We need a gear hobbing machine for repair and jobbing shops that cut large wheels one or a few at a time: spur gears, helical gears and worm wheels. Many of them sit far from any service engineer. Their own fitters must be able to keep it running for decades, take up wear without waiting for new parts, and never depend on a part that has gone off the market. We expect to build 60 a year.

It should cut wheels to 800 mm diameter, 250 mm wide and 400 kg, module 6 in steel and 8 in cast iron, with helix angles to 35 degrees. Work up to 550 mm should also be steadied from its free end. The heaviest cut puts 6 kN on a 120 mm hob at about 75 rpm. Hob speeds should run from 50 to 150 rpm and feed from 0.5 to 2 mm per turn of the work. After a cut the hob should be back at its start within a minute. Customers keep their tooling, so it has to take hobs of 32 mm bore up to 120 mm outside, Morse 5 hob arbors, Morse 3 centres and fixtures for 18 mm T-slots. Expect cutting oil, iron dust and chips everywhere. Opening any door with moving parts behind it must stop the machine.

With its doors shut it has to stand within 2.8 x 1.6 m and 2.3 m high, and hang from a 5 tonne crane. Supply is 400 V three-phase behind 16 A fuses. We have our own machine shop, scraping and fitting hall, paint shop and electrical bench. Around us are iron, steel and light-alloy foundries, forges, heat treaters, gear cutters, sheet-metal and welding shops, moulders of plastic and rubber, and the usual bearing and motor dealers.

## Design

**What the cut and the work ask for**

The 6 kN cut on a 120 mm hob needs 6,000 x 0.06 = 360 N m at the spindle. At 75 rpm that is 2.8 kW. A 4 kW motor would give 505 N m without losses; after belts, gears and bearings I count on 410.

An 800 mm wheel and a 120 mm hob just touch at 460 mm between axes, so I want 500 to lift work on and off. A module 8 tooth is 18 mm deep, and the hob runs in over √(18 x 102) = 43 mm. With 250 mm of face and 10 mm of overrun, a spur wheel takes about 303 mm of stroke.

**Which way the work lies, and what moves**

A horizontal work spindle would carry 400 kg with its middle at least 125 mm off the nose, about 490 N m of sag before any cutting, and the setter would have to hold the wheel on the crane while clamping it. On a vertical axis the wheel simply sits. I lay the table flat.

To change the centre distance, either the hob's column or the table slides. A sliding column needs a telescoping joint in the hob drive and another in the feed, or it carries the whole train with it. A sliding table needs one splined shaft to its worm. So the column is bolted down and the saddle travels 470 mm, giving 30 to 500 mm between axes.

**Keeping hob and table in step**

Separate servo drives would save most of the gears, but they rest on electronics that the brief rules out. I use one motor and one gear train. Four SPZ belts (85:180), speed gears (36:54), bevels (20:30) and a spur pair (18:72) give 1,440 x 0.472 x 0.667 x 0.667 x 0.25 = 76 rpm at the hob. From the same upright shaft a second bevel drives the table through a differential, index change gears and a 1:96 worm. The index ratio is 16 x hob starts / teeth; 48:72 x 48:96 cuts 48 teeth.

For helical work the feed turns the differential's cage through lead gears. Their ratio is 11.94 x sin(helix) / module whatever the number of teeth, so one chart serves. For spur gears a keyed lock holds the cage.

The flywheel sits on the upright shaft. That turns four times as fast as the hob, so the same wheel is worth sixteen times what it would be on the spindle.

**The table's worm wheel**

The index wheel is module 6 with 96 teeth, 576 mm on its pitch circle. Play there grows by 800/576 = 1.4 at the rim of the largest work. A wheel as large as the work would be better, but its saddle would foul the column, whose foot is already hollowed to let the table in. Instead I control the play. The worm's two flanks have leads 1% apart, so each mm of shift takes out 0.01 mm. It starts at 0.05, and 5 mm shims behind the bearings set it. The table's 1:10 taper journal works likewise: 0.1 mm off its shim removes 0.01 mm of play.

The table rests on a flat ring way with about 49,700 mm² of contact. Work and cut together press on it with (3,900 + 6,000) / 49,700 = 0.2 MPa on average, plus the table's own weight. The side nearest the hob takes more, because the cut bears on the rim of the work.

**Hob, head and feeds**

An overhung arbor, 40 mm thick and with the hob 143 mm from its collar, would bend 6,000 x 143³ / (3 x 210,000 x 125,700) = 0.22 mm. I add an outboard bearing in a 130 mm trough, which still clears a 120 mm hob. The spindle runs in two taper roller bearings, set by a lapped ring.

The head swivels 45 degrees each way by a 1:72 worm and is clamped by six T-bolts. The slide travels 385 mm on a Tr40x10 screw. A 140 kg counterweight takes part of its weight off the screw. A dog clutch sends the feed to the saddle, for plunging worm wheels. A 0.75 kW motor gives rapid travel: 1,400 x 0.63 / 20 x 10 = 441 mm/min. A switch lets it run only when the feed is out.

**Making sixty a year**

Bed, column, saddle, table, slide and head are GJL-300, cast in full moulds from foam patterns, which allow closed, ribbed rooms. The bed's walls are about 20 mm thick. Stock is left on ways and joints, and seats in line are bored in one setting. The smallest housings are mostly sand-cast with draft. The two large gear doors are aluminium, because they are lifted by hand.

Nine shafts share one bearing sleeve, one stub shaft and one 28 mm keyed seat. Most of them come out after four M8 screws, once the gears in the way are off, which is what a lone fitter needs. Most shafts and screws are turned from C45 or 42CrMo4. Most bevels and the motor-driven worms are case-hardened 16MnCr5, and their wheels are CuSn12 bronze. Their throated flanks are milled, which is slow but bearable at this volume.

Motors, pumps, bearings, seals, belts, switchgear, hob and centre are standard catalogue parts.

**Putting it together**

Bare castings are first aligned, bolted and reamed together for dowels. Then differential, gearbox, motor and belts go into the bed. The column follows; the slide is lowered onto its ways, and spline shaft and counterweight are dropped in. The feed case is built on the bench and bolted on, then the cap with its screw. The saddle comes complete with table and worm. Radial feed, head, tailstock, wiring and doors finish it.

**Check against the brief**

- 800 mm diameter: met for spur wheels, with 40 mm of clearance at 500 mm centres. The tailstock must come off first, because its guide stands 322 mm from the table's axis.
- 550 mm steadied: met, 616 mm clears the arm.
- 250 mm face: met for spur gears, 303 of 385 mm, leaving about 80 for the longer run-in of helical teeth; whether that is enough at 35 degrees has to be worked out. The hob's axis stops 242 mm above the table, so work needs a raised fixture.
- 400 kg: not fully shown. The table is laid out for 500 and its ring way bears 0.2 MPa on average, but the peak on the side nearest the hob has still to be worked out.
- Module 6 in steel, 8 in iron, and worm wheels by plunging: to be tested by cutting.
- Numbers of teeth: shown for 48 only. An 800 mm wheel of module 8 has 98, and 16/98 can't be made from the change gears drawn. A fuller index set must be worked out and supplied.
- 6 kN at 75 rpm: met on torque, 410 against 360 N m. Rigidity is to be tested.
- 35 degree helix: met for the head's swing, 45 less the hob's lead angle. The lead gears supplied give 9.6 degrees at module 4; a set for 35 is to be tried on the swing plate, and must then be supplied too. The spindle's cap stands 74 mm in front of the hob's axis, and at a tilt of 35 degrees it limits wide module 8 wheels to about 650 mm, so 800 is missed there. The cap must be lower or farther from the hob; by how much has to be worked out. With the gear end down more than 7 degrees one T-bolt must come out. I estimate that the other five hold 1,790 N m against 470, still to be tested.
- Hob speeds: met. The pair fitted gives 76 rpm, and 170 when swapped, which alone would miss the slow end. So a 27:63 pair comes in the box, for 1,440 x 0.472 x 0.429 x 0.667 x 0.25 = 49 rpm, and a 45:45 pair for 113 rpm.
- Feed: met, 1.2 mm as geared, and 1.2 x (48/36)² = 2.13 mm with the last pair, 36:48, swapped. For the low end, 36:72 x 30:72 = 0.208 in place of 0.5 gives 1.2 x 0.208 / 0.5 = 0.5 mm. The stud then stands 153 mm from the feed shaft, in a slot that runs from 100 to 250, and the swing plate turns by 14 of the 26 degrees it has. The 30 and two more 72s come in the box.
- Return within a minute: met, 52 s for the whole stroke.
- Customers' tooling: met for sockets, arbor seat and slots, which are to standard, and for hobs to 130 mm long. Over 84 mm a hob needs a shorter arbor sleeve; one of 77 mm comes in the box, with rings for the lengths between. Clamp straps that reached as far as an 84 mm hob would meet a longer one of over 108 mm diameter. So they end 92 mm from the swivel's axis, where a 130 mm hob ends at 88. They are not narrowed, because their clamping screws stand only 60 mm from the hob's axis. These two M6 screws, at 4 N m, press on the outboard bearing with 2 x 4 / (0.2 x 0.006) = 6,700 N, against 6,000 N from the whole cut. The grip is still to be tested.
- Wear: met for table, slide and spindle by shim, gib and setting rings. The index worm's shims can take up 5 x 0.01 = 0.05 mm; how many years that lasts is still to be worked out. Missed for the two feed nuts, which have no take-up and must be replaced. Both must become two-part nuts set by a shim, their length still to be worked out.
- Oil, dust and chips: met only in part. The ways have felt wipers and most bearing sleeves have seals, but the table shaft's spline runs open, so its guard must keep chips off too.
- Doors: met only in part; all three change gear doors and the cupboard are switched, and cut the motors. How long the flywheel runs on is to be timed. It keeps the gears turning, so each door needs a lock that holds until they stand.
- Space: met without the guard, 2,541 x 1,427 x 2,047 mm over knobs, cowl and flywheel.
- Crane: about 4,000 kg dry by estimate, within 5 tonnes; to be weighed.
- Supply: met when running, 12 A. The main motor starts direct on line and has the flywheel to bring up, so whether 16 A fuses hold at starting is to be tested.

The weakest point is guarding. Hob, table, flywheel and the outer shafts run open. That keeps them easy to reach, but guards have to be settled before any delivery: fixed covers over the flywheel and the shafts that nothing travels along, and round hob, table and the other two shafts a guard switched and locked like the doors. The two squares for hand cranks need a switched flap, since a fixed cover would keep the crank off and one of them can turn at 1,400 x 0.63 = 882 rpm in rapid travel. Whether it fits within 1.6 m has to be worked out.

The model that follows has none of the changes that are still open here, nor the extra gears, sleeve and rings that are to come in the box. The door locks, covers, guard and flap hold up its release.

design.py (build123d, millimetres) builds the pieces and their assembly, and ends with product, the parts list, where each made piece names the folder of its shop programs. Its other words: bodies: what moves as one, the first standing still; joins: how the copies of a body hold; joints: a tree, each at 0 in the pose drawn; stops: copies that meet at the end of a range; loops: pins that close a linkage; couples: gears, screws, belts and cables; followers: pushed along until they touch; springs: their two ends; cables: drawn only; order: each copy with the way it comes from, and how far; show: about six seconds of the product at work; along: threaded on before the wire is fixed; carries: the load of its use; yearly: how many are made in a year; spec: the ratings, loads, sizes and flows of such a product; drives: what moves each axis; tools: tool points with their payload; harnesses: wires and cables with their ends, holds and runs, cut to length; fills: oil, gas, sand, potting or vacuum in a vessel, not drawn; tolerances: datums, sizes and fits that matter, by piece. Part 1 of 11:

FILE: design.py
"""Vertical gear hobbing machine for wheels to 800 mm: fixed column, sliding table, one gear train from hob to table."""

import math
from collections import defaultdict, namedtuple
from contextlib import contextmanager
from functools import cache, partial

from build123d import *


X, Y, Z = Vector(1, 0, 0), Vector(0, 1, 0), Vector(0, 0, 1)
SIDES, CAP, HEX, BUTTON = (-1, 1), "ISO4762", "ISO4017", "ISO7380"
BACKLASH = 0.04  # taken off each tooth, in modules
Gear = namedtuple("Gear", "module teeth face mate backlash", defaults=[0, BACKLASH])  # mate: the teeth of a bevel gear's partner
Worm = namedtuple("Worm", "module teeth face d")  # teeth: its starts; right-handed
Groove = namedtuple("Groove", "d root pitch starts width angle")  # of a right-handed thread; width: at diameter d
Screws = namedtuple("Screws", "standard d length seats out grip sink", defaults=[0])  # seats: under the heads; sink: counterbore
Dowels = namedtuple("Dowels", "d length places out")  # places: where they cross the joint


def ring(centre, axis, circle, count, start=45):
    """Places on a bolt circle about one of the main axes."""
    u, v = (Y, Z) if axis.X else (X, Z) if axis.Y else (X, Y)
    angles = [math.radians(start + 360 * k / count) for k in range(count)]
    return [Vector(centre) + (u * math.cos(a) + v * math.sin(a)) * circle / 2 for a in angles]


def grid(xs, ys, zs):
    """Places at every combination of the given coordinates."""
    xs, ys, zs = (v if isinstance(v, (tuple, list)) else [v] for v in (xs, ys, zs))
    return [Vector(x, y, z) for x in xs for y in ys for z in zs]


def both(half, middle=0):
    return (middle - half, middle + half)


def inset(span, by):
    return (span[0] + by, span[1] - by)


# ---------------------------------------------------------------- sizes
# Machine frame: x = 0 on the column ways, y = 0 through the table axis. Castings are drawn from the datum of their module.
TABLE_X, HOB_X, HOB_Z, HEAD_TILT, TABLE_TURN = 700, 250, 1142, -2.9, 27
SADDLE_RANGE, SLIDE_RANGE, ARM_RANGE, SWIVEL = (-420, 50), (-125, 260), (-560, 0), 45
RUN, SLIP, TIGHT, LEAD_IN = 0.04, 0.02, 0.04, 0.5  # play of running and sliding fits, interference of press fits, chamfer of bores
BUSH_RUN, TABLE_RUN = 0.07, 0.02  # play in made bushes before they are pressed in, which closes them by 0.03; play to which the table's taper is shimmed
RING_LEAD, RING_LEAD_ANGLE = 1.6, 20  # lead-in of a bore that an O-ring enters, ISO 3601-2
SPOT, BREAK = 1.5, 0.5  # depth of the spot faces under screw heads on cast skin; chamfer of cut edges that a hand meets: on the large castings the fitter breaks them with file and stone
GREASE_WAY, GREASE_RING, GREASE_GROOVE = 4.2, (6, 1), (3, 0.8)  # drillings; width and depth of the grooves round a bush and along its bore

# Shafts and their sleeves
SEAT, HUB, KEY_W, KEY_H, KEY_L, KEY_DEEP, KEYWAY_DEEP = 28, 37, 8, 7, 32, 4, 3.3  # gear seats, DIN 6885 keys
SLIDING_KEYWAY_W = KEY_W + 0.1  # in a hub that slides along its key
BEARINGS = {"6204": (20, 28.6, 47, 14), "6206": (30, 40.2, 62, 16), "7206": (30, 40.2, 62, 16), "7011": (55, 66, 90, 18),
            "32011": (55, 72, 90, 23), "32913": (65, 78, 90, 17)}  # bore, inner ring, outside, width
JOURNAL, _, BEARING_D, BEARING_W = BEARINGS["6206"]
BIG_JOURNAL, _, BIG_BEARING_D, BIG_BEARING_W = BEARINGS["7011"]
SLEEVE_D, SLEEVE_NECK_D, SLEEVE_FLANGE_D, SLEEVE_FLANGE, SLEEVE_CIRCLE, REACH = 90, 76, 130, 20, 110, 96
BUSH_D, BUSH_L, BUSH_FLANGE, BUSH_FACE = 36, 26, 4, 46
SEAL_D, SEAL_W, SEAL_RING_L, GASKET = 40, 7, 8, 1  # shaft seals to DIN 3760
OUTER_BEARING = SLEEVE_FLANGE - SEAL_RING_L - BEARING_W
SPLINES, SPLINE_ROOT, SPLINE_D, SPLINE_W, SPLINE_EDGE = 8, 36, 42, 7, 0.4  # ISO 14
MUFF_D, MUFF_L, PIN_D, PIN_L, PIN_HUB = 55, 74, 6, 40, 44
PLANET_PIN_D, PLANET_BUSH_D, PLANET_BUSH_L = 16, 20, 20
SCREW_D, SCREW_LEAD = 40, 10  # Tr40x10, ISO 2904
SCREW_GROOVE = Groove(SCREW_D, SCREW_D - SCREW_LEAD - 1, SCREW_LEAD, 1, 0.634 * SCREW_LEAD, 15)
SQUARE, SQUARE_D, SQUARE_L = 19, 25, 34  # for a crank handle
END_PLAY, COLLAR_L, CLUTCH_TOE, CIRCLIP = 0.2, 16, 28, 1.5
ROD_FLOAT, MUFF_GAP = 1, 2  # room each way at the free end of the feed rod; between the two upright shafts in their muff
TAB_T, TAB_W, TAB_DEEP = 1.5, 8, 3  # lock washer MB11, DIN 5406, and its slot in the thread

# Gearing
CHANGE = {n: Gear(3, n, 17) for n in (36, 42, 48, 54, 72, 96)}
CHANGE_W = HUB / 2
SPEED_GEARS, INDEX_GEARS, FEED_GEARS = (36, 54), (48, 72, 48, 96), (36, 54, 36, 48)  # 76 rpm, 48 teeth, 1.2 mm a table turn
INDEX_IDLER = 42  # turns the table anticlockwise, as a right-hand hob needs; for a left-hand one it is left out, and the stud moves in from 342 to 216
LEAD_GEARS, LEAD_PARKED = (36, 48, 36, 54), 4  # 11.94 x sin(helix) / module: 9.6 degrees at module 4; the angle by which they are swung out of mesh for spur gears
SPEED, SPEED_NOSE = {n: Gear(3, n, 24) for n in SPEED_GEARS}, 1.5
BEVEL_PINION, BEVEL_WHEEL = Gear(4, 20, 20, 30), Gear(4, 30, 20, 20)
HOB_MITRE, DIFF_MITRE, FEED_MITRE = Gear(5, 20, 22, 20), Gear(4, 20, 18, 20), Gear(4, 16, 13, 16)
PINION_BACK, WHEEL_BACK, HOB_MITRE_BACK, DIFF_BACK, PLANET_BACK, FEED_BACK, FEED_PIN = 88, 74, 75, 70, 52, 55, 46  # from the apex
HOB_PINION, HOB_GEAR = Gear(3, 18, 52), Gear(3, 72, 48)
FEED_WORM, FEED_WHEEL, DIFF_WHEEL = Worm(3, 2, 44, 50), Gear(3, 40, 24), Gear(3, 50, 24)
INDEX_WORM, INDEX_WHEEL = Worm(6, 1, 110, 74), Gear(6, 96, 44, backlash=0.005)
DUPLEX, INDEX_WORM_PLAY, WORM_SHIM = 0.005, 0.02, 5  # the leads of the index worm's flanks are 0.5% over and under the wheel's pitch
SWIVEL_WORM, SWIVEL_WHEEL = Worm(3, 1, 40, 36), Gear(3, 72, 23.6)  # 5 degrees a turn, self-locking
WORM_PIN, WORM_BACK, WHEEL_NOSE = 32, 42, 14  # from the middle of the teeth
WHEEL_RIM = 1.5  # a worm wheel's rim over its pitch circle, in modules
FEED_CENTRES, DIFF_CENTRES, INDEX_CENTRES, SWIVEL_CENTRES = (
    (w.d + g.module * g.teeth) / 2 for w, g in ((FEED_WORM, FEED_WHEEL), (FEED_WORM, DIFF_WHEEL), (INDEX_WORM, INDEX_WHEEL), (SWIVEL_WORM, SWIVEL_WHEEL)))
MOTOR_PULLEY, INPUT_PULLEY, BELTS, RAPID_PULLEY, FEED_PULLEY, BELT_PITCH = 85, 180, 4, 63, 100, 12  # SPZ
DOG_H, CLUTCH_L, CLUTCH_STROKE, CLUTCH_GROOVE, CLUTCH_PIN, CLUTCH_D, CLUTCH_NECK = 7, 46, 9, 10, 33, 54, 40
DOGS, DOG_BORE, DOG_GAP = 3, 38, [(-1, 0), (40, -24), (40, 24)]

# Bed
LEFT, RIGHT, FRONT, BACK, CASE_RIGHT, REAR_RIGHT = -922, 1458, -612, 430, 50, -45
WALL, RIB, CORNER, PLINTH_TOP, PAD, DRAFT = 20, 16, 45, 320, 3, math.tan(math.radians(1.5))
TRUNK_LEFT, TRUNK_HALF, BED_TOP, COLUMN_SEAT, FOOT_FRONT, TABLE_ROOM = -660, 200, 567, 600, -33, 352
VEE_Y, VEE_HALF, VEE_UNDER, VEE_EAVE, VEE_TOP, VEE_END = 215, 30, 560, 585, 607, 1485
GUTTER_HALF, GUTTER_TOP, GUTTER_FLOOR, GUTTER_WALL, GUTTER_CORNER = 420, 185, 140, 22, 120
POCKETS_X, POCKET_W, POCKET_Z = (283, 941), 122, (22, 95)
SUMP_LIDS, SUMP_LID_L, SUMP_LID_W, SUMP_RIM = grid((370, 1105), -318, 150) + grid(1105, 318, 150), 450, 140, 18
LIFT_BAR_AT, LIFT_HOLE, LIFT_BAR_D = Vector(1082, 0, 302), 70, 64
CHUTE_HALF, CHUTE_Z = 122, (100, 325)
TRAY_AT, ARBOR_AT = Vector(722, -300, 160), Vector(88, -224, GUTTER_FLOOR + 22)
PUMP_AT, SUMP_LID_T, END_SPIGOT = Vector(130, 320, 150), 10, 132
PUMP_OUTLET = PUMP_AT + (75, 0, 30)
TANK_X, TANK_Z, TANK_GLASS = (-448, -66), (84, 272), Vector(-360, BACK + GASKET + 8, 150)
LEVELLERS = grid([x + 30 for x in POCKETS_X], both(375), 0) + grid((-840, -50), -555, 0) + grid(-870, 250, 0)
ANCHORS = grid([x - 25 for x in POCKETS_X], both(375), 0)  # holes for foundation bolts M20

# Oil: pump and filter in the cupboard, tank under the gear well, distributor in the well
OIL_WALL, PIPE_D, PIPE_WALL, PIPE_BEND, PIPE_SOCKET, PIPE_Y = -TRUNK_HALF - 6, 6, 1, 15, 14, -128
OIL_PUMP_AT, FILTER_AT, DISTRIBUTOR_AT = Vector(-290, OIL_WALL - GASKET, 122), Vector(-200, OIL_WALL, 240), Vector(-200, PIPE_Y, 392)
OUTLETS_X, DISTRIBUTOR_H, PORT_OUT, PUMP_PORT, FILTER_HALF, FILTER_NIPPLE = (-330, -305, -280, -255, -230), 26, 24, 58, 24, 36
PIPE_BORE, PORT_D = PIPE_D - 2 * PIPE_WALL, PIPE_D - 2 * TIGHT  # the collet of a push-in port bites into its pipe
JET_UNION_AT, UNION_HALF, SPEED_DRAIN = Vector(OUTLETS_X[1], 115, 552), 17, Vector(-290, 399, PLINTH_TOP)  # a jet oils the speed gears, and their pocket drains to the tank
WELL_FLOOR, WELL_HALF, BATH_LEVEL, CASE_PIPE_Z = PLINTH_TOP + WALL, 150, 372, 590

# Main drive
MAIN_X, MAIN_Z, INPUT_X, SPEED_WALL = -220, 450, -355, 387
MOTOR_AT, MOTOR_BOSS, COWL_CIRCLE, BELT_Y = Vector(-690, 312, 188), 372, 356, 264
DIFF_WALL = MAIN_X - PINION_BACK - SLEEVE_FLANGE
DIFF_X = DIFF_WALL - REACH - DIFF_BACK
DIFF_WORM_AT = Vector(-610, 0, MAIN_Z + DIFF_CENTRES)
CROSS_REACH = SPEED_WALL - PINION_BACK
RAPID_AT, RAPID_BELT_X, MOTOR_PLATE_T, TAKE_UP = Vector(-590, -400, 120), -612, 12, 20
MOTOR_PLATE_AT, RAPID_KEYWAY = RAPID_AT + (100, 0, -80), (19, 6, 2.8)  # IEC 80: feet; shaft, key width and depth in the hub
IDLER_AT, IDLER_D, IDLER_FACE, IDLER_ANGLE = Vector(-605, BELT_Y, 428), 80, 296, (75, 150, 10)
IDLER_FOOT, IDLER_SLOT = Vector(-512, IDLER_FACE + IDLER_ANGLE[2], PLINTH_TOP), (-678, -556)  # the slot gives the belts 26 of slack and 56 of take-up
PEDESTAL_X, PEDESTAL_Z = (DIFF_WALL - 58, DIFF_WALL + 12), (WELL_FLOOR + 5, WELL_FLOOR + 25)

# Index and feed shafts
INDEX_Y, INDEX_Z, FEED_Y, FEED_Z, UPRIGHT_X = -INDEX_CENTRES, 650, -270, 398, -145
TAKEOFF_X, FEED_IN_X, LEAD_OUT_X = -450, -300, -520
RADIAL_X, RADIAL_Z, TOP_Z = 1365, FEED_Z + FEED_CENTRES, 1865
SCREW_X, SCREW_Y = UPRIGHT_X + FEED_CENTRES, 65
TABLE_SHAFT_X, ROD_X, CRANK_END, SCREW_END = (1, 1250), (212, 1196), 1550, 1574
ROD_SLEEVE_L, ROD_PIN, RADIAL_THREAD_X, RADIAL_BUSH_Y = 86, 25, (640, 1220), 70
FEED_CLUTCH_X, RADIAL_CLUTCH_X = FEED_IN_X + FEED_BACK + CLUTCH_STROKE + CLUTCH_L + DOG_H + END_PLAY, 62  # backs of the sleeves
SHIFTER_X, SHIFTER_Z, SHIFTER_GUIDE_Z, SHIFTER_ROD_D, CLUTCH_LEVER_AT = (-365, -105), 575, 725, 16, Vector(122, -322, 452)
DETENT_X, DETENT_BALL, NOTCH_DEEP, NOTCH_SLOPE, DETENT_BOSS, DETENT_SPRING, FINGER_D = -215, 8, 2, math.radians(30), 42, (13.5, 30.5), 10

# Gear cases and doors
CASE_FRONT, CASE_TOP, CASE_LEDGE, CASE_STEP, CASE_WALL, TRAY_TOP, DOOR_TOP, DOOR_WALL = -435, 785, 535, -42, 18, 800, 775, 8
HOOD_SEAM, HOOD_TOP, SPEED_LEFT, SPEED_TOP, SPEED_DOOR_T, SPEED_SEAL, BELT_COVER_TOP, COWL_END = -770, 880, -480, 590, 7, 3, 800, 770
CUPBOARD_X, CUPBOARD_SEAM, CUPBOARD_Z = (-882, -12), -462, (42, 286)
END_BOX_X, END_BOX_Z, END_BOX_FRONT = (1292, 1442), (348, 510), -314
CLUTCH_BOX_END, CLUTCH_BOX_FRONT = 168, -322
LEVER_AT, LEVER_LEAN, LEVER_ARM, LEVER_CHEEK = Vector(-255, -365, 808), 15, 35, 9.85
FEED_KNOB, INDEX_KNOB, SPEED_KNOB, CUPBOARD_KNOB = Vector(-528, FRONT, 550), Vector(LEFT, 120, 560), Vector(-412, BACK + 40, 430), Vector(-425, FRONT - 14, 150)
Latch = namedtuple("Latch", "knob out way post")  # way: from the knob to its post; post: the kind of post
LATCH_D, LATCH_SQUARE, LATCH_BOSS, LATCH_REACH, TONGUE_T, WAVE_WASHER = 12, 8, 18, 36, 4, 0.5
POST_DEPTHS = {"Short": SPEED_KNOB.Y - SPEED_WALL, "Long": TRUNK_LEFT - LEFT}  # from the door's face to the post's foot
FEED_LATCH, INDEX_LATCH = Latch(FEED_KNOB, -Y, -X, None), Latch(INDEX_KNOB, -X, Y, "Long")
SPEED_LATCH, CUPBOARD_LATCH = Latch(SPEED_KNOB, Y, -X, "Short"), Latch(CUPBOARD_KNOB, -Y, -Z, "Short")
Switch = namedtuple("Switch", "at out way")  # between its screws; out of its seat; toward its plunger
PLUNGER_TIP, PLUNGER_STROKE, SWITCH_H = 28, 6, 30  # EN 50047: it switches at 2 and is forced open at 4
HELD_IN, AT_STOP = 3, 5.5  # how far a shut door presses it, and an axis on its hard stop: that leaves 3.5 to run down
DOOR_SWITCHES = [Switch(Vector(-620, FRONT + DOOR_WALL + PLUNGER_TIP - HELD_IN, PLINTH_TOP), Z, -Y),
                 Switch(Vector(LEFT + DOOR_WALL + PLUNGER_TIP - HELD_IN, 60, PLINTH_TOP), Z, -X)]
BARREL_TIP, CUPBOARD_DOOR_T = SPEED_KNOB.Y - SPEED_DOOR_T - SPEED_WALL, 7
SPEED_SWITCH, CUPBOARD_SWITCH = Vector(-428, SPEED_WALL, 374), Vector(-385, CUPBOARD_KNOB.Y + CUPBOARD_DOOR_T + BARREL_TIP, 240)
SHIFTER_STRIKER = Vector(-230, LEVER_AT.Y + 9, 700)  # holds the feed switch shut while the feed is out
FEED_SWITCH = Switch(Vector(SHIFTER_STRIKER.X + FINGER_D / 2 + PLUNGER_TIP - HELD_IN, CASE_FRONT + CASE_WALL + 8, SHIFTER_STRIKER.Z), Y, -X)
Hinge = namedtuple("Hinge", "x y heights")
FEED_HINGE, INDEX_HINGE = Hinge(CASE_RIGHT + 10, CASE_FRONT - 1, (380, 616)), Hinge(HOOD_SEAM - 1, FRONT - 10, (355, 709))
SPEED_HINGE = Hinge(REAR_RIGHT + 10, BACK + 1, (375, 525))
CUPBOARD_HINGES = [Hinge(x + 10 * s, FRONT - 10, (90, 240)) for x, s in zip(CUPBOARD_X, SIDES)]

# Column, cap and feed box
COLUMN_BACK, COLUMN_HALF, FOOT_TOP, FOOT_FLANGE, COLUMN_TOP = -660, 168, 797, 645, 1780
WAY_Y, WAY_DEPTH, WAY_TOP, GAP_HALF, GAP_SILL, CAP_UNDER = (164, 224), 48, 1755, 105, 850, 1757
STRIP_X, HATCH_Z = (-14, -4), 1025
SOCKET_AT, CLIP_AT, DESK_CABLE = Vector(-385, -COLUMN_HALF, 1277), Vector(-610, -COLUMN_HALF, 1500), Vector(-381, -COLUMN_HALF, 968)
COLUMN_FLOOR = MAIN_Z + WHEEL_BACK + REACH
CAP_FRONT, CAP_TOP, LID_TOP, PAD_X = -15, 1935, 1957, 18
SCREW_SEAT = TOP_Z - WHEEL_NOSE - SLEEVE_FLANGE
SCREW_THREAD_Z = (SCREW_SEAT - 725, SCREW_SEAT - 185)
FLYWHEEL_D, FLYWHEEL_H = 404, 70
FEED_BOX_HALF, FEED_BOX_FRONT, FEED_BOX_Z, NECK_END = 87, -392, (1770, 1950), 1729
HANDWHEEL_D, HANDWHEEL_Y = 186, -462
SHEAVES_X, SHEAVE_Z, SHEAVE_D, ROPE_Y, WEIGHT_TOP = (-442, -134), 1660, 100, 32, 1440
CABINET_X, CABINET_BACK, CABINET_FACE, CABINET_Z, SHEET, LIP, SEAM = (-560, -84), 335, 355, (870, 1778), 2, 20, 0.4
FOLD, PANEL_Y, PANEL_Z, PANEL_T = 2 * SHEET, 187, (1020, 1735), 3  # outside radius of the bends; the mounting plate's face
CABINET_HINGE = Hinge(CABINET_X[0] - 10, CABINET_BACK + 1, (1066, 1625))
DOG_ANGLE, DOG_W = (75, 45, 6), 24  # the slide's trip dog
SLIDE_SWITCHES = [Switch(Vector(MAIN_X, COLUMN_HALF - WALL, HOB_Z + end + s * (DOG_ANGLE[2] / 2 + PLUNGER_TIP - AT_STOP)), -Y, Z * -s) for s, end in zip(SIDES, SLIDE_RANGE)]
SWITCH_CABLES, CABLE_TUBE_D, GROMMET_D = Vector(-290, COLUMN_HALF, 915), 20, 15
DESK_X, DESK_FRONT, DESK_Z, DESK_SLOPE = (-538, -362), -300, (946, 983), 22

# Hob slide and head: from where the swivel axis meets the plane of the ways
SLIDE_HALF, SLIDE_Z, SLIDE_FACE, RING_R, SLOT_RADII = 256, (-215, 350), 62, 317, (176, 292)
NUT_LUG_Z, SPIGOT_D, SPIGOT_END, CARRIER_D = (90, 190), 224, 44, 112
PINION_X = HOB_X - HOB_GEAR.module * (HOB_PINION.teeth + HOB_GEAR.teeth) / 2
SWIVEL_SEAT = PINION_X - HOB_MITRE_BACK - SLEEVE_FLANGE
SWIVEL_REACH = SWIVEL_SEAT - MAIN_X - HOB_MITRE_BACK
BRACKET_Z, TANGENT_Z, TANGENT_SCREW = (-20, 125), 45, 84
HEAD_R, HEAD_FLANGE, HEAD_NEAR, HEAD_HALF, TROUGH_D = 202, 100, -190, 110, 130
NOSE_Y, BLOCK_Y, BELL_END, BELL_R, HOB_GEAR_Y = 165, (188, 378), 485, 163, 445
HOB, HOB_BORE, HOB_GASHES = Worm(4, 1, 72, 80), 32, 10
HOB_KEY_L, HOB_KEY_DEEP, HOB_KEYWAY_DEEP = 70, 5, 2.8  # DIN 138
POST_ANGLE, POST_OUT = 71.5, 300
STEADY_Y, STRAP_Y, STRAP_Z = (-145, -70), (-198, -92), 82  # the straps end beyond a hob 130 long
STEADY_NOSE, STEADY_BORE, ARBOR_SLEEVE_D = 33, 51, 45  # the nose stays behind the roots of the hob's teeth, so it clears a blank of any size
# A rod behind the slide, and one behind the saddle, each carry a dog that is set to end the cut
TRIP_ROD_D, TRIP_POST_D, TRIP_ROD_OUT, TRIP_CAM_D, TRIP_CAM_L, TRIP_LIFT = 12, 20, 29, 40, 36, 4
TRIP_POSTS, TRIP_SET = grid(-38, SLIDE_HALF, (-175, 290)), -125  # the slide's place at which the cam's crest lies on the roller
TRIP_SWITCH_AT = Vector(CABINET_X[1], SLIDE_HALF + TRIP_ROD_OUT, 1256)
TRIP_TIP = TRIP_POSTS[0].X - TRIP_CAM_D / 2 + TRIP_LIFT - TRIP_SWITCH_AT.X

# Saddle, table and tailstock: from where the table axis meets the floor
SADDLE_X, SADDLE_HALF, SADDLE_R, SADDLE_TOP, SADDLE_UNDER = (-303, 604), 270, 335, 708, 572
WORM_BOX_HALF, WORM_BOX_FRONT, WORM_BOX_UNDER, WORM_SHOULDER = 205, -410, 562, 176
WINDOW_AT, WINDOW_W, WINDOW_H = Vector(-12, WORM_BOX_FRONT, 632), 208, 98
TABLE_D, RIM_D, TABLE_TOP, TABLE_BORE, TABLE_SLOTS, TABLE_JOURNAL, TABLE_FOOT = 600, 690, 775, 80, 8, 160, 530
TABLE_TAPER, TABLE_HUB_D, TABLE_BUSH_FLANGE, TABLE_BUSH_SEAT, TABLE_SHIM = 0.1, 256, 222, TABLE_FOOT + 22, 3  # the journal narrows 1:10 downward
TABLE_HUB_FOOT = TABLE_FOOT + END_PLAY  # the table lies on its ring way by its weight, and the retainer runs clear under the hub
RADIAL_NUT_X, CLAMPS_X, CLAMP_Y, CLAMP_TOP = 440, (-283, 478), -257, 660
KEEPERS_X, KEEPER_HALF = (-205, 552), 48
DEPTH_DOG_X, DEPTH_POSTS = (KEEPERS_X[1] - KEEPER_HALF - 20, KEEPERS_X[1] - KEEPER_HALF), grid((50, 540), SADDLE_HALF, 575)  # the dog is parked against its keeper
SADDLE_SWITCHES = [Switch(Vector(TABLE_X + x + end - s * (PLUNGER_TIP - AT_STOP), TRUNK_HALF + 10, 543), Y, X * s)  # struck by a rear keeper and by the depth dog
                   for s, x, end in zip(SIDES, (KEEPERS_X[0] + KEEPER_HALF, DEPTH_DOG_X[0]), SADDLE_RANGE[::-1])]
DEAD_STOP_X = TABLE_X + DEPTH_DOG_X[0] + SADDLE_RANGE[0]  # where the depth dog meets the bed, so that the switch can't be overrun
CLAMP_LEVERS, CLAMPS_FREE = (188, -19), {"left clamp": 85, "right clamp": 35}  # where the levers point, and the turn that frees them
ARM_LEVER_LEAN, TOMMY_TURN, OVERARM_TURN = 28, 185, 200
TAIL_FACE, TAIL_BACK, TAIL_FOOT, TAIL_BAND, TAIL_TOP, TAIL_STUD_X = 348, 594, 782, 1552, 1768, 454
DOVETAIL_X, DOVETAIL_HALF, DOVETAIL_START, ARM_Z, ARM_HALF, NOSE_Z = 322, 62, 985, (1564, 1755), 95, (1650, 1732)

# Cable clips: where each is screwed on, out of its seat, the way of its cable, and its bore
Clip = namedtuple("Clip", "at out way d")
LAMP_CABLE_D, QUAD_D, BRANCH_D, TRUNK_D, HOSE_D, ENTRY_L = 8, 7, 16, 31, 18, 14
COLUMN_CLIPS = [*[Clip(Vector(COLUMN_BACK, y, CLIP_AT.Z), -X, -Y, LAMP_CABLE_D) for y in (85, -85)], Clip(CLIP_AT, -Y, X, LAMP_CABLE_D)]
INNER_CLIPS = [Clip(Vector(-306, COLUMN_HALF - WALL, z), -Y, Z, QUAD_D) for z in (1050, 1380)]
TRUNK_CLIP = Clip(Vector(-620, TRUNK_HALF, 570), Y, -Z.rotate(Axis.Y, 45), TRUNK_D)
GEARBOX_CLIPS = [Clip(Vector(REAR_RIGHT, y, 550), X, -Z, d) for y, d in ((298, BRANCH_D), (332, HOSE_D))]
CUPBOARD_CLIPS = [Clip(Vector(x, -TRUNK_HALF, 240), -Y, X, 13) for x in (-720, -580)]
CASE_CLIPS = [Clip(Vector(-140, CASE_FRONT, z), -Y, -Z, QUAD_D) for z in (620, 400)]
BED_CLIPS = [Clip(Vector(x, TRUNK_HALF - PAD, 450), Y, X, d) for x, d in ((60, BRANCH_D), (320, QUAD_D), (560, QUAD_D))]
BRACKET_CLIP, SLIDE_CLIP = Clip(Vector(-182, -220, BRACKET_Z[1]), Z, X, LAMP_CABLE_D), Clip(Vector(-12, -SLIDE_HALF, 182), -Y, X.rotate(Axis.Y, -35), LAMP_CABLE_D)
Gland = namedtuple("Gland", "at out thread d")  # at: on the outside of the cabinet
TRUNK_GLAND, BRANCH_GLAND = Gland(Vector(-470, 245, CABINET_Z[0]), -Z, 40, TRUNK_D), Gland(Vector(-135, 305, CABINET_Z[0]), -Z, 25, BRANCH_D)
LAMP_GLAND = Gland(Vector(CABINET_X[0], 222, 1580), -X, 16, LAMP_CABLE_D)
ENTRIES = {"Main motor": ((126, 50, -185), Y), "Rapid motor": ((98, 40, -90), Y), "Oil pump": ((60, 30, 120), Y), "Coolant pump": ((-68, 0, 135), Z)}  # on the terminal boxes

# Seats of the bearing sleeves: middle of the face, and the way out
TAKEOFF_Z = INDEX_Z - FEED_CENTRES
SEATS = {
    "input": (Vector(INPUT_X, SPEED_WALL, MAIN_Z), Y), "cross": (Vector(MAIN_X, SPEED_WALL, MAIN_Z), Y),
    "main": (Vector(MAIN_X, 0, COLUMN_FLOOR), Z), "flywheel": (Vector(MAIN_X, 0, LID_TOP), Z),
    "sun": (Vector(DIFF_WALL, 0, MAIN_Z), X), "output": (Vector(TRUNK_LEFT, 0, MAIN_Z), -X), "index": (Vector(TRUNK_LEFT, INDEX_Y, INDEX_Z), -X),
    "take-off": (Vector(TAKEOFF_X, CASE_FRONT, TAKEOFF_Z), -Y), "feed": (Vector(FEED_IN_X, CASE_FRONT, FEED_Z), -Y), "lead": (Vector(LEAD_OUT_X, CASE_FRONT, FEED_Z), -Y),
    "swivel": (Vector(SWIVEL_SEAT, 0, 0), X),
}
# An idler of 36 on a second stud reverses the feed, or the hand of the helix: the first stud then stands at 234
SWING_T, SWING_CLAMP_R, SWING_CLAMP_TURN, SWING_SLOT, INDEX_SLOT, STUD_D = 15, 88, 55, (100, 250), (100, 350), 17
SWING_REACH, STUD_HEAD, STUD_L, STUD_GREASE = (-24, 26), 9, 70, SLEEVE_FLANGE + HUB / 2  # of the clamp slot; heights over the plate's back, but for the stud's length


def centres(*teeth):
    """From the first to the last of change gears that mesh in a row."""
    return sum(CHANGE[a].module * (a + b) / 2 for a, b in zip(teeth, teeth[1:]))


def swing(seat, shaft, near, far, side, parked=0):
    """The place of a swing plate on a sleeve's flange, with x toward the stud, and the stud's distance. far: from the stud to the other shaft."""
    pivot, out = SEATS[seat]
    apart = (shaft - pivot).length
    angle = math.degrees(math.acos((near**2 + apart**2 - far**2) / (2 * near * apart)))
    return Location(Plane(pivot, x_dir=shaft - pivot, z_dir=out)) * Rot(0, 0, side * (angle + parked)), near


INDEX_SWING = swing("index", SEATS["output"][0], centres(INDEX_GEARS[2], INDEX_IDLER, INDEX_GEARS[3]), centres(*INDEX_GEARS[:2]), -1)
FEED_SWING = swing("feed", SEATS["take-off"][0], centres(*FEED_GEARS[2:]), centres(*FEED_GEARS[:2]), -1)
LEAD_SWING = swing("lead", DIFF_WORM_AT + Y * CASE_FRONT, centres(*LEAD_GEARS[:2]), centres(*LEAD_GEARS[2:]), 1, LEAD_PARKED)
INDEX_SWING_SCREW, FEED_SWING_SCREW, LEAD_SWING_SCREW = (Screws(CAP, 10, 20, [(place * Rot(0, 0, -SWING_CLAMP_TURN) * Pos(SWING_CLAMP_R, 0, 7)).position], out, 7)
                                                         for (place, _), out in ((INDEX_SWING, -X), (FEED_SWING, -Y), (LEAD_SWING, -Y)))

# Screwed joints
COLUMN_BOLTS = Screws(HEX, 16, 70, grid(-90, both(95), FOOT_FLANGE) + grid((-580, -380, -190), both(178), FOOT_FLANGE), Z, FOOT_FLANGE - COLUMN_SEAT)
CASE_SCREWS = Screws(CAP, 12, 40, grid((-470, -370), -236, 338) + grid((-380, -115), -388, 338), Z, 18)
HOOD_SCREWS = Screws(CAP, 12, 40, grid(-735, (-575, 160), 338), Z, 18)
SPEED_SCREWS = Screws(CAP, 12, 40, grid(-98, 218, (362, 540)) + grid(-445, 218, 545), Y, 18, 170)
BELT_COVER_SCREWS = Screws(CAP, 10, 30, grid((-420, -130), 300, SPEED_TOP + 16), Z, 16, 200)
MOTOR_BOLTS = Screws(HEX, 12, 30, ring(MOTOR_AT + Y * 14, Y, 215, 4), Y, 14)
COWL_SCREWS = Screws(CAP, 6, 20, ring((MOTOR_AT.X, BACK + 8, MOTOR_AT.Z), Y, COWL_CIRCLE, 4), Y, 8)
RAPID_BOLTS = Screws(HEX, 8, 20, [MOTOR_PLATE_AT + p for p in grid(both(50), both(62.5), 10)], Z, 10)
MOTOR_PLATE_BOLTS = Screws(HEX, 10, 25, [MOTOR_PLATE_AT + p for p in grid(both(22), both(112), 0)], Z, MOTOR_PLATE_T)
IDLER_SCREWS = Screws(CAP, 10, 30, [IDLER_FOOT + p for p in grid(both(15), 44, IDLER_ANGLE[2])], Z, IDLER_ANGLE[2])
IDLER_RAIL_SCREWS = Screws(CAP, 10, 20, grid(both(15, IDLER_FOOT.X), IDLER_FOOT.Y + IDLER_ANGLE[2], both(18, IDLER_AT.Z)), Y, IDLER_ANGLE[2])
PEDESTAL_SCREWS = Screws(CAP, 10, 30, grid(inset(PEDESTAL_X, 14), both(88), PEDESTAL_Z[1] - 7), Z, PEDESTAL_Z[1] - PEDESTAL_Z[0] - 7, 7)
PUMP_SCREWS = Screws(CAP, 6, 25, ring(PUMP_AT + Z * 12, Z, 115, 4), Z, 12)  # DIN 5440
OIL_PUMP_SCREWS = Screws(CAP, 6, 25, ring(OIL_PUMP_AT - Y * 12, Y, 104, 4), -Y, 12 + GASKET)
FILTER_SCREWS = Screws(CAP, 6, 20, [FILTER_AT + p for p in grid(both(32), -8, -10)], -Y, 8)
DISTRIBUTOR_SCREWS = Screws(CAP, 6, 25, grid((-295, -250), PIPE_Y + 20, DISTRIBUTOR_AT.Z + 16), Z, 16, DISTRIBUTOR_H - 16)
CHUTE_SCREWS = Screws(CAP, 6, 20, grid(VEE_END + 3, (-110, 0, 110), 82), X, 3)
END_BOX_SCREWS = Screws(CAP, 8, 25, grid((1308, 1367, 1426), -212, 527) + grid((1308, 1426), -212, 332), -Y, 12, 4)
END_COVER_CORNERS = grid(inset(END_BOX_X, 12), END_BOX_FRONT - 3, inset(END_BOX_Z, 12))
END_COVER_SIDES = grid(inset(END_BOX_X, 9), END_BOX_FRONT - 3, 441) + grid(sum(END_BOX_X) / 2, END_BOX_FRONT - 3, END_BOX_Z[0] + 9)
END_COVER_SCREWS = Screws(CAP, 6, 20, END_COVER_CORNERS + END_COVER_SIDES, -Y, 3 + GASKET, 5)
END_PLATE_SCREWS = Screws(CAP, 8, 25, grid(RIGHT + 8, both(88), both(52, RADIAL_Z)), X, 8, 8)
BRACKET_SCREWS = Screws(CAP, 10, 30, grid((1172, 1270), -214, (452, 512)), -Y, 14, 4)
CLUTCH_BOX_SCREWS = Screws(CAP, 8, 25, grid(CASE_RIGHT + 12, (-332, -212), (342, 490)), X, 12)
LOCK_SCREW = Screws(CAP, 8, 30, grid(DIFF_WORM_AT.X, CASE_FRONT - 17, DIFF_WORM_AT.Z + 55), -Y, 17, 21.5)
TRAY_SCREWS = Screws(CAP, 8, 20, grid((-640, -370, -105), (-418, -212), CASE_TOP + 6), Z, 6, 20)
CAP_SCREWS = Screws(CAP, 12, 40, grid((-610, -330), both(125), COLUMN_TOP + 18), Z, 18)
LID_SCREWS = Screws(CAP, 8, 25, grid((-600, -330, -70), both(156), CAP_TOP + 12), Z, 12, 12)
FEED_BOX_SCREWS = Screws(CAP, 10, 30, grid(both(FEED_BOX_HALF + 11, UPRIGHT_X), -COLUMN_HALF - 14, (1843, 1893)), -Y, 14, 10)
FEED_LID_SCREWS = Screws(CAP, 6, 20, grid(both(74, UPRIGHT_X), (-358, -195), FEED_BOX_Z[1] + 7), Z, 7)
FEED_FLANGE_SCREWS = Screws(CAP, 6, 20, ring((UPRIGHT_X, FEED_BOX_FRONT - 6, TOP_Z), Y, 122, 4, 20), -Y, 6, 6)
NECK_SCREWS = Screws(CAP, 6, 25, ring((UPRIGHT_X, FEED_Y, NECK_END - 16), Z, 64, 3), -Z, 16, 18)
STRIP_SCREWS = Screws(CAP, 6, 20, grid(-11, both(133), (845, 1280, 1712)), X, 3, 7)
CABINET_SCREWS = Screws(CAP, 8, 20, grid(inset(CABINET_X, 40), COLUMN_HALF + SHEET, inset(CABINET_Z, 35)), Y, SHEET)
DESK_SCREWS = Screws(CAP, 6, 20, grid(inset(DESK_X, -8), -COLUMN_HALF - 8, (958, 1026)), -Y, 8, SPOT)
HATCH_SCREWS = Screws(CAP, 8, 20, grid(COLUMN_BACK - 8, both(80), both(65, HATCH_Z)), -X, 8, SPOT)
SLIDE_KEEPER_SCREWS = Screws(CAP, 10, 40, grid(-WAY_DEPTH - 20, both(243), (-190, -110, 160, 240, 320)), -X, 20, 11)
SLIDE_NUT_SCREWS = Screws(CAP, 8, 30, grid(both(38, SCREW_X), SCREW_Y, NUT_LUG_Z[1] + 12), Z, 12)
TANGENT_SCREWS = Screws(CAP, 10, 40, grid(-104, (-240, -200), 110), -X, 25, 116)
TANGENT_COVER_SCREWS = Screws(CAP, 6, 20, grid(-201, -322, (10, 95)), -Y, 8, 24)
CARRIER_SCREWS = Screws(CAP, 8, 25, grid(both(54, MAIN_X), both(54), -125), -Z, 14)
TANK_SCREWS = Screws(CAP, 8, 20, grid((*inset(TANK_X, 16), sum(TANK_X) / 2), TANK_GLASS.Y, inset(TANK_Z, 16)), Y, TANK_GLASS.Y - BACK)
SOCKET_SCREWS = Screws(BUTTON, 4, 12, [SOCKET_AT + p for p in grid(both(29), -4, 0)], -Y, 4)
DOG_SCREWS = Screws(CAP, 6, 20, grid(MAIN_X, 68 + DOG_ANGLE[2], (15, 32)), Y, DOG_ANGLE[2])
WIPER_T, WIPER_PLATE_T = 4, 2
SLIDE_WIPER_SCREWS = [Screws(BUTTON, 4, 12, grid(12, [s * y for s in SIDES for y in inset(WAY_Y, 5)], z + way * (WIPER_T + WIPER_PLATE_T)), Z * way, WIPER_T + WIPER_PLATE_T)
                      for way, z in zip(SIDES, SLIDE_Z)]
VEE_WIPER_SCREWS = [Screws(BUTTON, 4, 12, grid(x + way * (WIPER_T + WIPER_PLATE_T), [s * y for s in SIDES for y in both(24, VEE_Y)], 611), X * way, WIPER_T + WIPER_PLATE_T)
                    for way, x in zip(SIDES, SADDLE_X)]
PLATE_SCREWS = Screws(BUTTON, 4, 8, grid((-463, -393), -COLUMN_HALF - 1, 1118), -Y, 1)
LEVER_PLATE, CHART_PLATE, PLATE_RIM = (44, 28), (180, 100), 6
COLUMN_PLATE_AT, CLUTCH_PLATE_AT, CHART_AT = Vector(-300, -COLUMN_HALF, 1706), Vector(120, CLUTCH_BOX_FRONT, 397), Vector(COLUMN_BACK, 0, 1650)
COLUMN_PLATE_SCREWS, CLUTCH_PLATE_SCREWS = (Screws(BUTTON, 4, 8, [at + p for p in grid(both(LEVER_PLATE[0] / 2 - PLATE_RIM), -1, 0)], -Y, 1) for at in (COLUMN_PLATE_AT, CLUTCH_PLATE_AT))
CHART_SCREWS = Screws(BUTTON, 4, 8, [CHART_AT + p for p in grid(-1, *(both(size / 2 - PLATE_RIM) for size in CHART_PLATE))], -X, 1)
PANEL_SCREWS = Screws(CAP, 8, 30, grid(inset(CABINET_X, 60), PANEL_Y, inset(PANEL_Z, 15)), Y, PANEL_Y - COLUMN_HALF)
SCALE_SCREWS = Screws(BUTTON, 4, 12, ring((SLIDE_FACE + 3, 0, 0), X, 421, 10, 0), X, 3, 5)
SPINDLE_CAP_SCREWS = Screws(CAP, 12, 65, grid(HOB_X + 42, (204, 320), both(56)) + grid(HOB_X + 42, 224, both(102)), X, 42, 40)
BELL_SCREWS = Screws(CAP, 8, 25, ring((HOB_X, BELL_END + 10, 0), Y, 294, 6, 30), Y, 10, 20)
NOSE_SCREWS = Screws(CAP, 5, 16, ring((HOB_X, BLOCK_Y[0] - 8, 0), Y, 102, 4, 35), -Y, 8, 6)
STRAP_T, STRAP_WASHER = 22, 2.5
STRAP_BOLTS = Screws(HEX, 12, 45, grid(HOB_X + STRAP_T + STRAP_WASHER, (-180, -108), both(STRAP_Z)), X, STRAP_T + STRAP_WASHER)
LAMP_SCREWS = Screws(CAP, 5, 16, grid(SLIDE_FACE - 2, both(18, -205), (288, 336)), X, 6)
SADDLE_KEEPER_SCREWS = Screws(CAP, 10, 30, grid([x + dx for x in KEEPERS_X for dx in both(30)], both(-CLAMP_Y), VEE_UNDER - 10), -Z, 10, 10)
PAD_SCREWS = Screws("ISO7379", 6, 23, grid([x + 16 for x in CLAMPS_X], CLAMP_Y, VEE_UNDER - 12), -Z, 12, 8)
RIM_SCREWS = Screws(CAP, 12, 40, ring((0, 0, INDEX_Z + 1), Z, 490, 8), -Z, 21, 23)
RETAINER_SCREWS = Screws(CAP, 8, 20, ring((0, 0, TABLE_FOOT - 6), Z, 120, 4), -Z, 6, 9)
TABLE_BUSH_SCREWS = Screws(CAP, 8, 25, ring((0, 0, TABLE_BUSH_SEAT - 12), Z, 202, 6, 15), -Z, 12)
WORM_CAP_SCREWS = [Screws(CAP, 6, 20, ring((s * (WORM_BOX_HALF + 10), INDEX_Y, INDEX_Z), X, 103, 4), X * s, 10, 10) for s in SIDES]
WINDOW_SCREWS = Screws(CAP, 6, 20, [WINDOW_AT + p for p in grid((-93, -33, 33, 93), -8 - GASKET, both(39))], -Y, 8 + GASKET)
PAN_SCREWS = Screws(CAP, 6, 20, grid((-170, 0, 170), (-399, -281), WORM_BOX_UNDER - 8), -Z, 8 + GASKET, 6)
RADIAL_NUT_SCREWS = Screws(CAP, 8, 25, grid(RADIAL_NUT_X + 12, both(38), RADIAL_Z), X, 12)
TAIL_BOLTS = Screws(HEX, 12, 100, grid((400, 478, 552), both(162), TAIL_FOOT), Z, TAIL_FOOT - SADDLE_TOP)

# Dowelled joints
PEDESTAL_DOWELS = Dowels(8, 30, grid(sum(PEDESTAL_X) / 2, both(88), PEDESTAL_Z[0]), Z)
COLUMN_DOWELS = Dowels(16, 50, [COLUMN_BOLTS.seats[k] + (beside, 0, -COLUMN_BOLTS.grip) for k, beside in zip((-1, 2), both(22))], Z)  # in two of the bolt niches
CASE_DOWELS = Dowels(8, 30, [Vector(-420, -236, PLINTH_TOP), Vector(-85, -390, PLINTH_TOP)], Z)
CLUTCH_BOX_DOWELS = Dowels(6, 26, grid(CASE_RIGHT, (-334, -210), 416), X)
END_BOX_DOWELS = Dowels(6, 26, [Vector(1338, -TRUNK_HALF, 527), Vector(1396, -TRUNK_HALF, 332)], -Y)
FEED_BOX_DOWELS = Dowels(8, 40, grid(both(FEED_BOX_HALF + 11, UPRIGHT_X), -COLUMN_HALF, 1868), -Y)
TAIL_DOWELS = Dowels(12, 40, [Vector(439, -162, SADDLE_TOP), Vector(515, 162, SADDLE_TOP)], Z)
SWIVEL_DOWELS = Dowels(12, 40, grid(SPIGOT_END, 0, both(88)), -X)  # by these the swivel wheel turns the head

# Materials and finishes
IRON, WAY_IRON, STEEL, MILD, ALLOY, CASE_STEEL = "cast iron", "cast iron GJL-300", "steel C45", "mild steel S235", "alloy steel 42CrMo4", "case-hardening steel 16MnCr5"
BRONZE, HARD_BRONZE, LIGHT_ALLOY, SHEET_STEEL, NITRILE = "bronze CuSn12", "bronze CuAl10", "aluminium A356", "steel DC01", "rubber NBR"
GREEN, RED, BRIGHT, DARK = "#5ea67e paint", "#a8323a paint", "steel", "blackened steel"


# ---------------------------------------------------------------- features
ADD, CUT, KEEP = Mode.ADD, Mode.SUBTRACT, Mode.INTERSECT

ORIGIN, FLIP = Vector(0, 0, 0), Rot(180, 0, 0)
PIECES, MAKERS, TEETH = {}, {}, {}


def made(name, material, finish, teeth=None, **more):
    """Enters a made piece in the parts list."""
    return listed(name, {"folder": name.lower().replace(" ", "_").replace("-", "_"), "material": material, "finish": finish, **more}, teeth)


def bought(name, what, finish, **more):
    """Enters a bought piece in the parts list."""
    return listed(name, {"bought": what, "finish": finish, **more})


def listed(name, entry, teeth=None):
    def enter(maker):
        PIECES[name], MAKERS[name], TEETH[name] = entry, cache(maker), teeth
        return MAKERS[name]
    return enter


def thread(d, pitch, start, end, male=True):
    """A listed thread between two heights on the piece's axis, or between two points."""
    start, end = (list(p) if isinstance(p, (tuple, Vector)) else [0, 0, p] for p in (start, end))
    return {"male": male, "d": d, "pitch": pitch, "from": start, "to": end}


def along(at, axis):
    """The place at a point whose z runs along the axis."""
    return Location(Plane(at, x_dir=X if abs(axis.Z) > 0.99 else Z - axis * axis.Z, z_dir=axis))


def up(z):
    return Pos(0, 0, z)


def axis_of(place):
    return place.z_axis.direction


def side_of(place):
    return place.x_axis.direction


def outline(corners):
    """A sketch from corners (u, v) or (u, v, radius)."""
    with BuildSketch(mode=Mode.PRIVATE) as sketch:
        points = [c[:2] for c in corners]
        area = sum(a[0] * b[1] - a[1] * b[0] for a, b in zip(points, points[1:] + points[:1]))
        Polygon(*(points if area > 0 else points[::-1]), align=None)
        rounded = [c for c in corners if len(c) > 2 and c[2]]
        for radius in sorted({r for *_, r in rounded}):
            fillet([min(sketch.vertices(), key=lambda p: math.dist((p.X, p.Y), (u, v))) for u, v, r in rounded if r == radius], radius)
    return sketch.sketch


def rectangle(u, v, r=0):
    return [(u[0], v[0], r), (u[1], v[0], r), (u[1], v[1], r), (u[0], v[1], r)]


def mirrored(half):
    """An outline from its half at positive u."""
    return half + [(-c[0], *c[1:]) for c in reversed(half)]


def across(axis, at):
    """The sketch plane square to an axis: (y, z) for X, (x, z) for Y, (x, y) for Z."""
    return Plane.YZ.offset(at) if axis.X else Plane.XZ.offset(-at) if axis.Y else Plane.XY.offset(at)


def prism(axis, span, corners, mode=ADD):
    extrude(across(axis, span[0]) * outline(corners), span[1] - span[0], dir=axis, mode=mode)


def block(x, y, z, r=0, axis=Z, mode=ADD):
    """A box between limits, with its edges along the axis rounded."""
    x, y, z = (sorted(v) for v in (x, y, z))
    span, u, v = (x, y, z) if axis.X else (y, x, z) if axis.Y else (z, x, y)
    prism(axis, span, rectangle(u, v, r), mode)


def pocket(x, y, z, r=0, axis=Z):
    block(x, y, z, r, axis, CUT)


def faced(way, at):
    """Takes off the stock beyond a plane."""
    split(bisect_by=Plane(Vector(*map(abs, way)) * at, z_dir=way), keep=Keep.BOTTOM)


def blend(axis, sections, mode=ADD, ruled=True):
    """A loft through outlines, each at its place along the axis."""
    loft([across(axis, at) * outline(corners) for at, corners in sections], ruled=ruled, mode=mode)


def cushion(x, y, z, radius, flat):
    """A box with all edges rounded but those on the faces that look the ways in `flat`."""
    with BuildPart(mode=Mode.PRIVATE) as body:
        block(x, y, z)
        sharp = [edge for way in flat for edge in body.faces().sort_by(Axis(ORIGIN, way))[-1].edges()]
        fillet([edge for edge in body.edges() if edge not in sharp], radius)
    return body.part


def tapered(axis, span, u, v, r, edge=0):
    """A block that narrows with the draft from the first end of the span, rounded at the second."""
    with BuildPart(mode=Mode.PRIVATE) as body:
        extrude(across(axis, span[0]) * outline(rectangle(u, v, r)), abs(span[1] - span[0]), dir=axis * (span[1] - span[0]), taper=math.degrees(math.atan(DRAFT)))
        if edge:
            fillet(body.faces().sort_by(Axis(ORIGIN, axis * (span[1] - span[0])))[-1].edges(), edge)
    return body.part


def level(part, z):
    return part.edges().filter_by_position(Axis.Z, z - 0.01, z + 0.01)


def boss(places, axis, d, length, mode=ADD):
    """Cylinders that start at the places and run along the axis."""
    with Locations(*[along(p, axis) for p in (places if isinstance(places, list) else [places])]):
        Cylinder(d / 2, length, align=(Align.CENTER, Align.CENTER, Align.MIN), mode=mode)


def bore(places, axis, d, length):
    boss(places, axis, d, length, CUT)


def oval(at, axis, length, width, height, turn=0, mode=ADD, taper=0):
    with BuildSketch(mode=Mode.PRIVATE) as sketch:
        SlotOverall(length, width, rotation=turn)
    extrude(along(at, axis) * sketch.sketch, height, dir=axis, taper=taper, mode=mode)


def spun(profile, at=ORIGIN, axis=Z, mode=ADD):
    """A profile of (radius, height) or (radius, height, corner radius), revolved."""
    revolve(along(at, axis) * (Plane.XZ * outline(profile)), Axis(at, axis), mode=mode)


def stepped(start, steps, hole=0, edge=0.5, root=0):
    """A turned shaft or ring on z from its steps (diameter, up to height), with broken ends, and a radius at the root of its shoulders."""
    profile, z = [], start
    for (before, _), (d, end), (after, _) in zip([(0, 0), *steps], steps, [*steps[1:], (0, 0)]):
        profile += [(d / 2, z, root * (before > d)), (d / 2, end, root * (after > d))]
        z = end
    first, last = profile[0][0], profile[-1][0]
    spun([(hole / 2, start), (first - edge, start), (first, start + edge), *profile[1:-1], (last, z - edge), (last - edge, z), (hole / 2, z)])
    if hole:
        round_bore((start, z), hole)


def round_bore(span, d=SEAT):
    """A bore on z with a lead-in at each end."""
    (start, end), r = span, d / 2
    spun([(0, start), (r + LEAD_IN, start), (r, start + LEAD_IN), (r, end - LEAD_IN), (r + LEAD_IN, end), (0, end)], mode=CUT)


def flats(count, width, span, mode=ADD):
    """A square or hexagon on z, by its width across flats."""
    with BuildSketch(mode=Mode.PRIVATE) as sketch:
        RegularPolygon(width / 2, count, major_radius=False, rotation=180 / count)
    extrude(up(span[0]) * sketch.sketch, span[1] - span[0], mode=mode)


def square_end(span, width=SQUARE):
    """Mills four flats on a round end."""
    with Locations(up(sum(span) / 2)), PolarLocations(width, 4):
        Box(width, 2 * width, span[1] - span[0], mode=CUT)


def ball(at, d):
    with Locations(at):
        Sphere(d / 2)


def bent(points, d, radius, mode=ADD, wall=0):
    """A round bar or tube along straight runs with bends between them."""
    with BuildLine(mode=Mode.PRIVATE) as path:
        FilletPolyline(*points, radius=radius)
    with BuildSketch(mode=Mode.PRIVATE) as section:
        Circle(d / 2)
        if wall:
            Circle(d / 2 - wall, mode=CUT)
    sweep(along(points[0], (Vector(points[1]) - Vector(points[0])).normalized()) * section.sketch, path.wire(), mode=mode)


def ticks(radius, span, count, arc=360, start=0):
    """Engraved lines on a drum about z."""
    with Locations(up(sum(span) / 2)), PolarLocations(radius + 0.25, count, start, arc, endpoint=arc < 360):
        Cylinder(0.5, span[1] - span[0], mode=CUT)


CLEARANCE = {4: 4.5, 5: 5.5, 6: 6.6, 8: 9, 10: 11, 12: 13.5, 16: 17.5, 20: 22}
CAP_HEAD = {4: 7, 5: 8.5, 6: 10, 8: 13, 10: 16, 12: 18, 16: 24}
HEXAGON = {6: (10, 4, 5.2), 8: (13, 5.3, 6.8), 10: (16, 6.4, 8.4), 12: (18, 7.5, 10.8), 16: (24, 10, 14.8), 20: (30, 12.5, 18)}  # flats, head, nut
WASHER = {5: (5.3, 10, 1), 8: (8.4, 16, 1.6), 10: (10.5, 20, 2), 12: (13, 24, 2.5), 16: (17, 30, 3), 20: (21, 37, 3)}


def drilled(holes):
    """Cuts holes (start, way, diameter, depth)."""
    add([Solid.make_cylinder(d / 2, depth, Plane(along(at, way))) for at, way, d, depth in holes], mode=CUT)


def counterbore(d):
    return CAP_HEAD[d] + (1 if d < 8 else 2)


def tapped_depth(screws):
    """Half a diameter deeper than the tip."""
    return screws.length - screws.grip + screws.d / 2


def clear(*sets):
    """Clearance holes and counterbores for sets of screws."""
    drilled((p, -s.out, CLEARANCE[s.d], s.grip) for s in sets for p in s.seats)
    if sunk := [s for s in sets if s.sink]:
        drilled((p, s.out, counterbore(s.d), s.sink) for s in sunk for p in s.seats)


def tapped(*sets):
    """Tapped holes for sets of screws."""
    drilled((p - s.out * s.grip, -s.out, s.d, tapped_depth(s)) for s in sets for p in s.seats)


def dowelled(*sets):
    """The holes that dowels are pressed into."""
    drilled((p, -s.out, s.d, s.length / 2 + 1) for s in sets for p in s.places)


def dowel_holes(dowels, depth):
    """The holes in the piece that the dowels locate."""
    bore(dowels.places, dowels.out, dowels.d + SLIP, depth)


def sleeve_screws(at, out):
    return Screws(CAP, 8, 25, ring(Vector(at) + out * 11, out, SLEEVE_CIRCLE, 4), out, 11, 9)


def sleeve_seat(at, out, depth):
    """The bore and tapped holes that take a bearing sleeve."""
    bore(at, -out, SLEEVE_D, depth)
    tapped(sleeve_screws(at, out))


def bearing_seat(at, way, d, depth):
    """A bore with a lead-in."""
    spun([(0, 0), (d / 2 + 0.5, 0), (d / 2, 1), (d / 2, depth), (0, depth)], at, way, CUT)


def ring_lead_in(d, beyond=0):
    """The half section of the cone that leads an O-ring into a bore, from the bore's mouth or so far before it."""
    return [(0, -beyond), (d / 2 + (RING_LEAD + beyond) * math.tan(math.radians(RING_LEAD_ANGLE)), -beyond), (d / 2, RING_LEAD), (0, RING_LEAD)]


def key_seat(z, d=SEAT, width=KEY_W, length=KEY_L, deep=KEY_DEEP):
    oval((d / 2 - deep, 0, z), X, length, width, deep + 1, mode=CUT)


def keyed_bore(span, d=SEAT, width=KEY_W, deep=KEYWAY_DEEP):
    round_bore(span, d)
    pocket((0, d / 2 + deep), both(width / 2), span)


def pin_holes(*heights):
    bore([(-60, 0, z) for z in heights], X, PIN_D, 120)


def stem_seat(place, depth):
    """A spot face and an M8 hole for the rod of a lever."""
    bore(place.position, axis_of(place), 12, 10)
    bore(place.position, -axis_of(place), 8, depth)


def spline_section(play=0, edge=0):
    """edge: the chamfer along the crests of a shaft's splines."""
    with BuildSketch(mode=Mode.PRIVATE) as sketch:
        with PolarLocations(SPLINE_D / 2, SPLINES):
            Rectangle(10, SPLINE_W - play)
        Circle(SPLINE_D / 2 - 4 * play, mode=KEEP)
        Circle((SPLINE_ROOT - play) / 2)
        if edge:
            chamfer([v for v in sketch.vertices() if math.hypot(v.X, v.Y) > (SPLINE_ROOT + SPLINE_D) / 4], edge)
    return sketch.sketch


def knuckles(hinge, toward, door):
    """The eyes of two pin hinges, each on a web that reaches to a point (dx, dy) of their own casting. The door's lie on the frame's."""
    x, y = ((at + math.copysign(1, reach), at + reach) for at, reach in zip(hinge, toward))
    for z in hinge.heights:
        foot = Vector(hinge.x, hinge.y, z if door else z - 20)
        block(x, y, (foot.Z, foot.Z + 20))
        boss(foot, Z, 18, 20)


def hinge_holes(hinge, door):
    bore([Vector(hinge.x, hinge.y, z) for z in hinge.heights], Z if door else -Z, 8.2 if door else 8, 20)
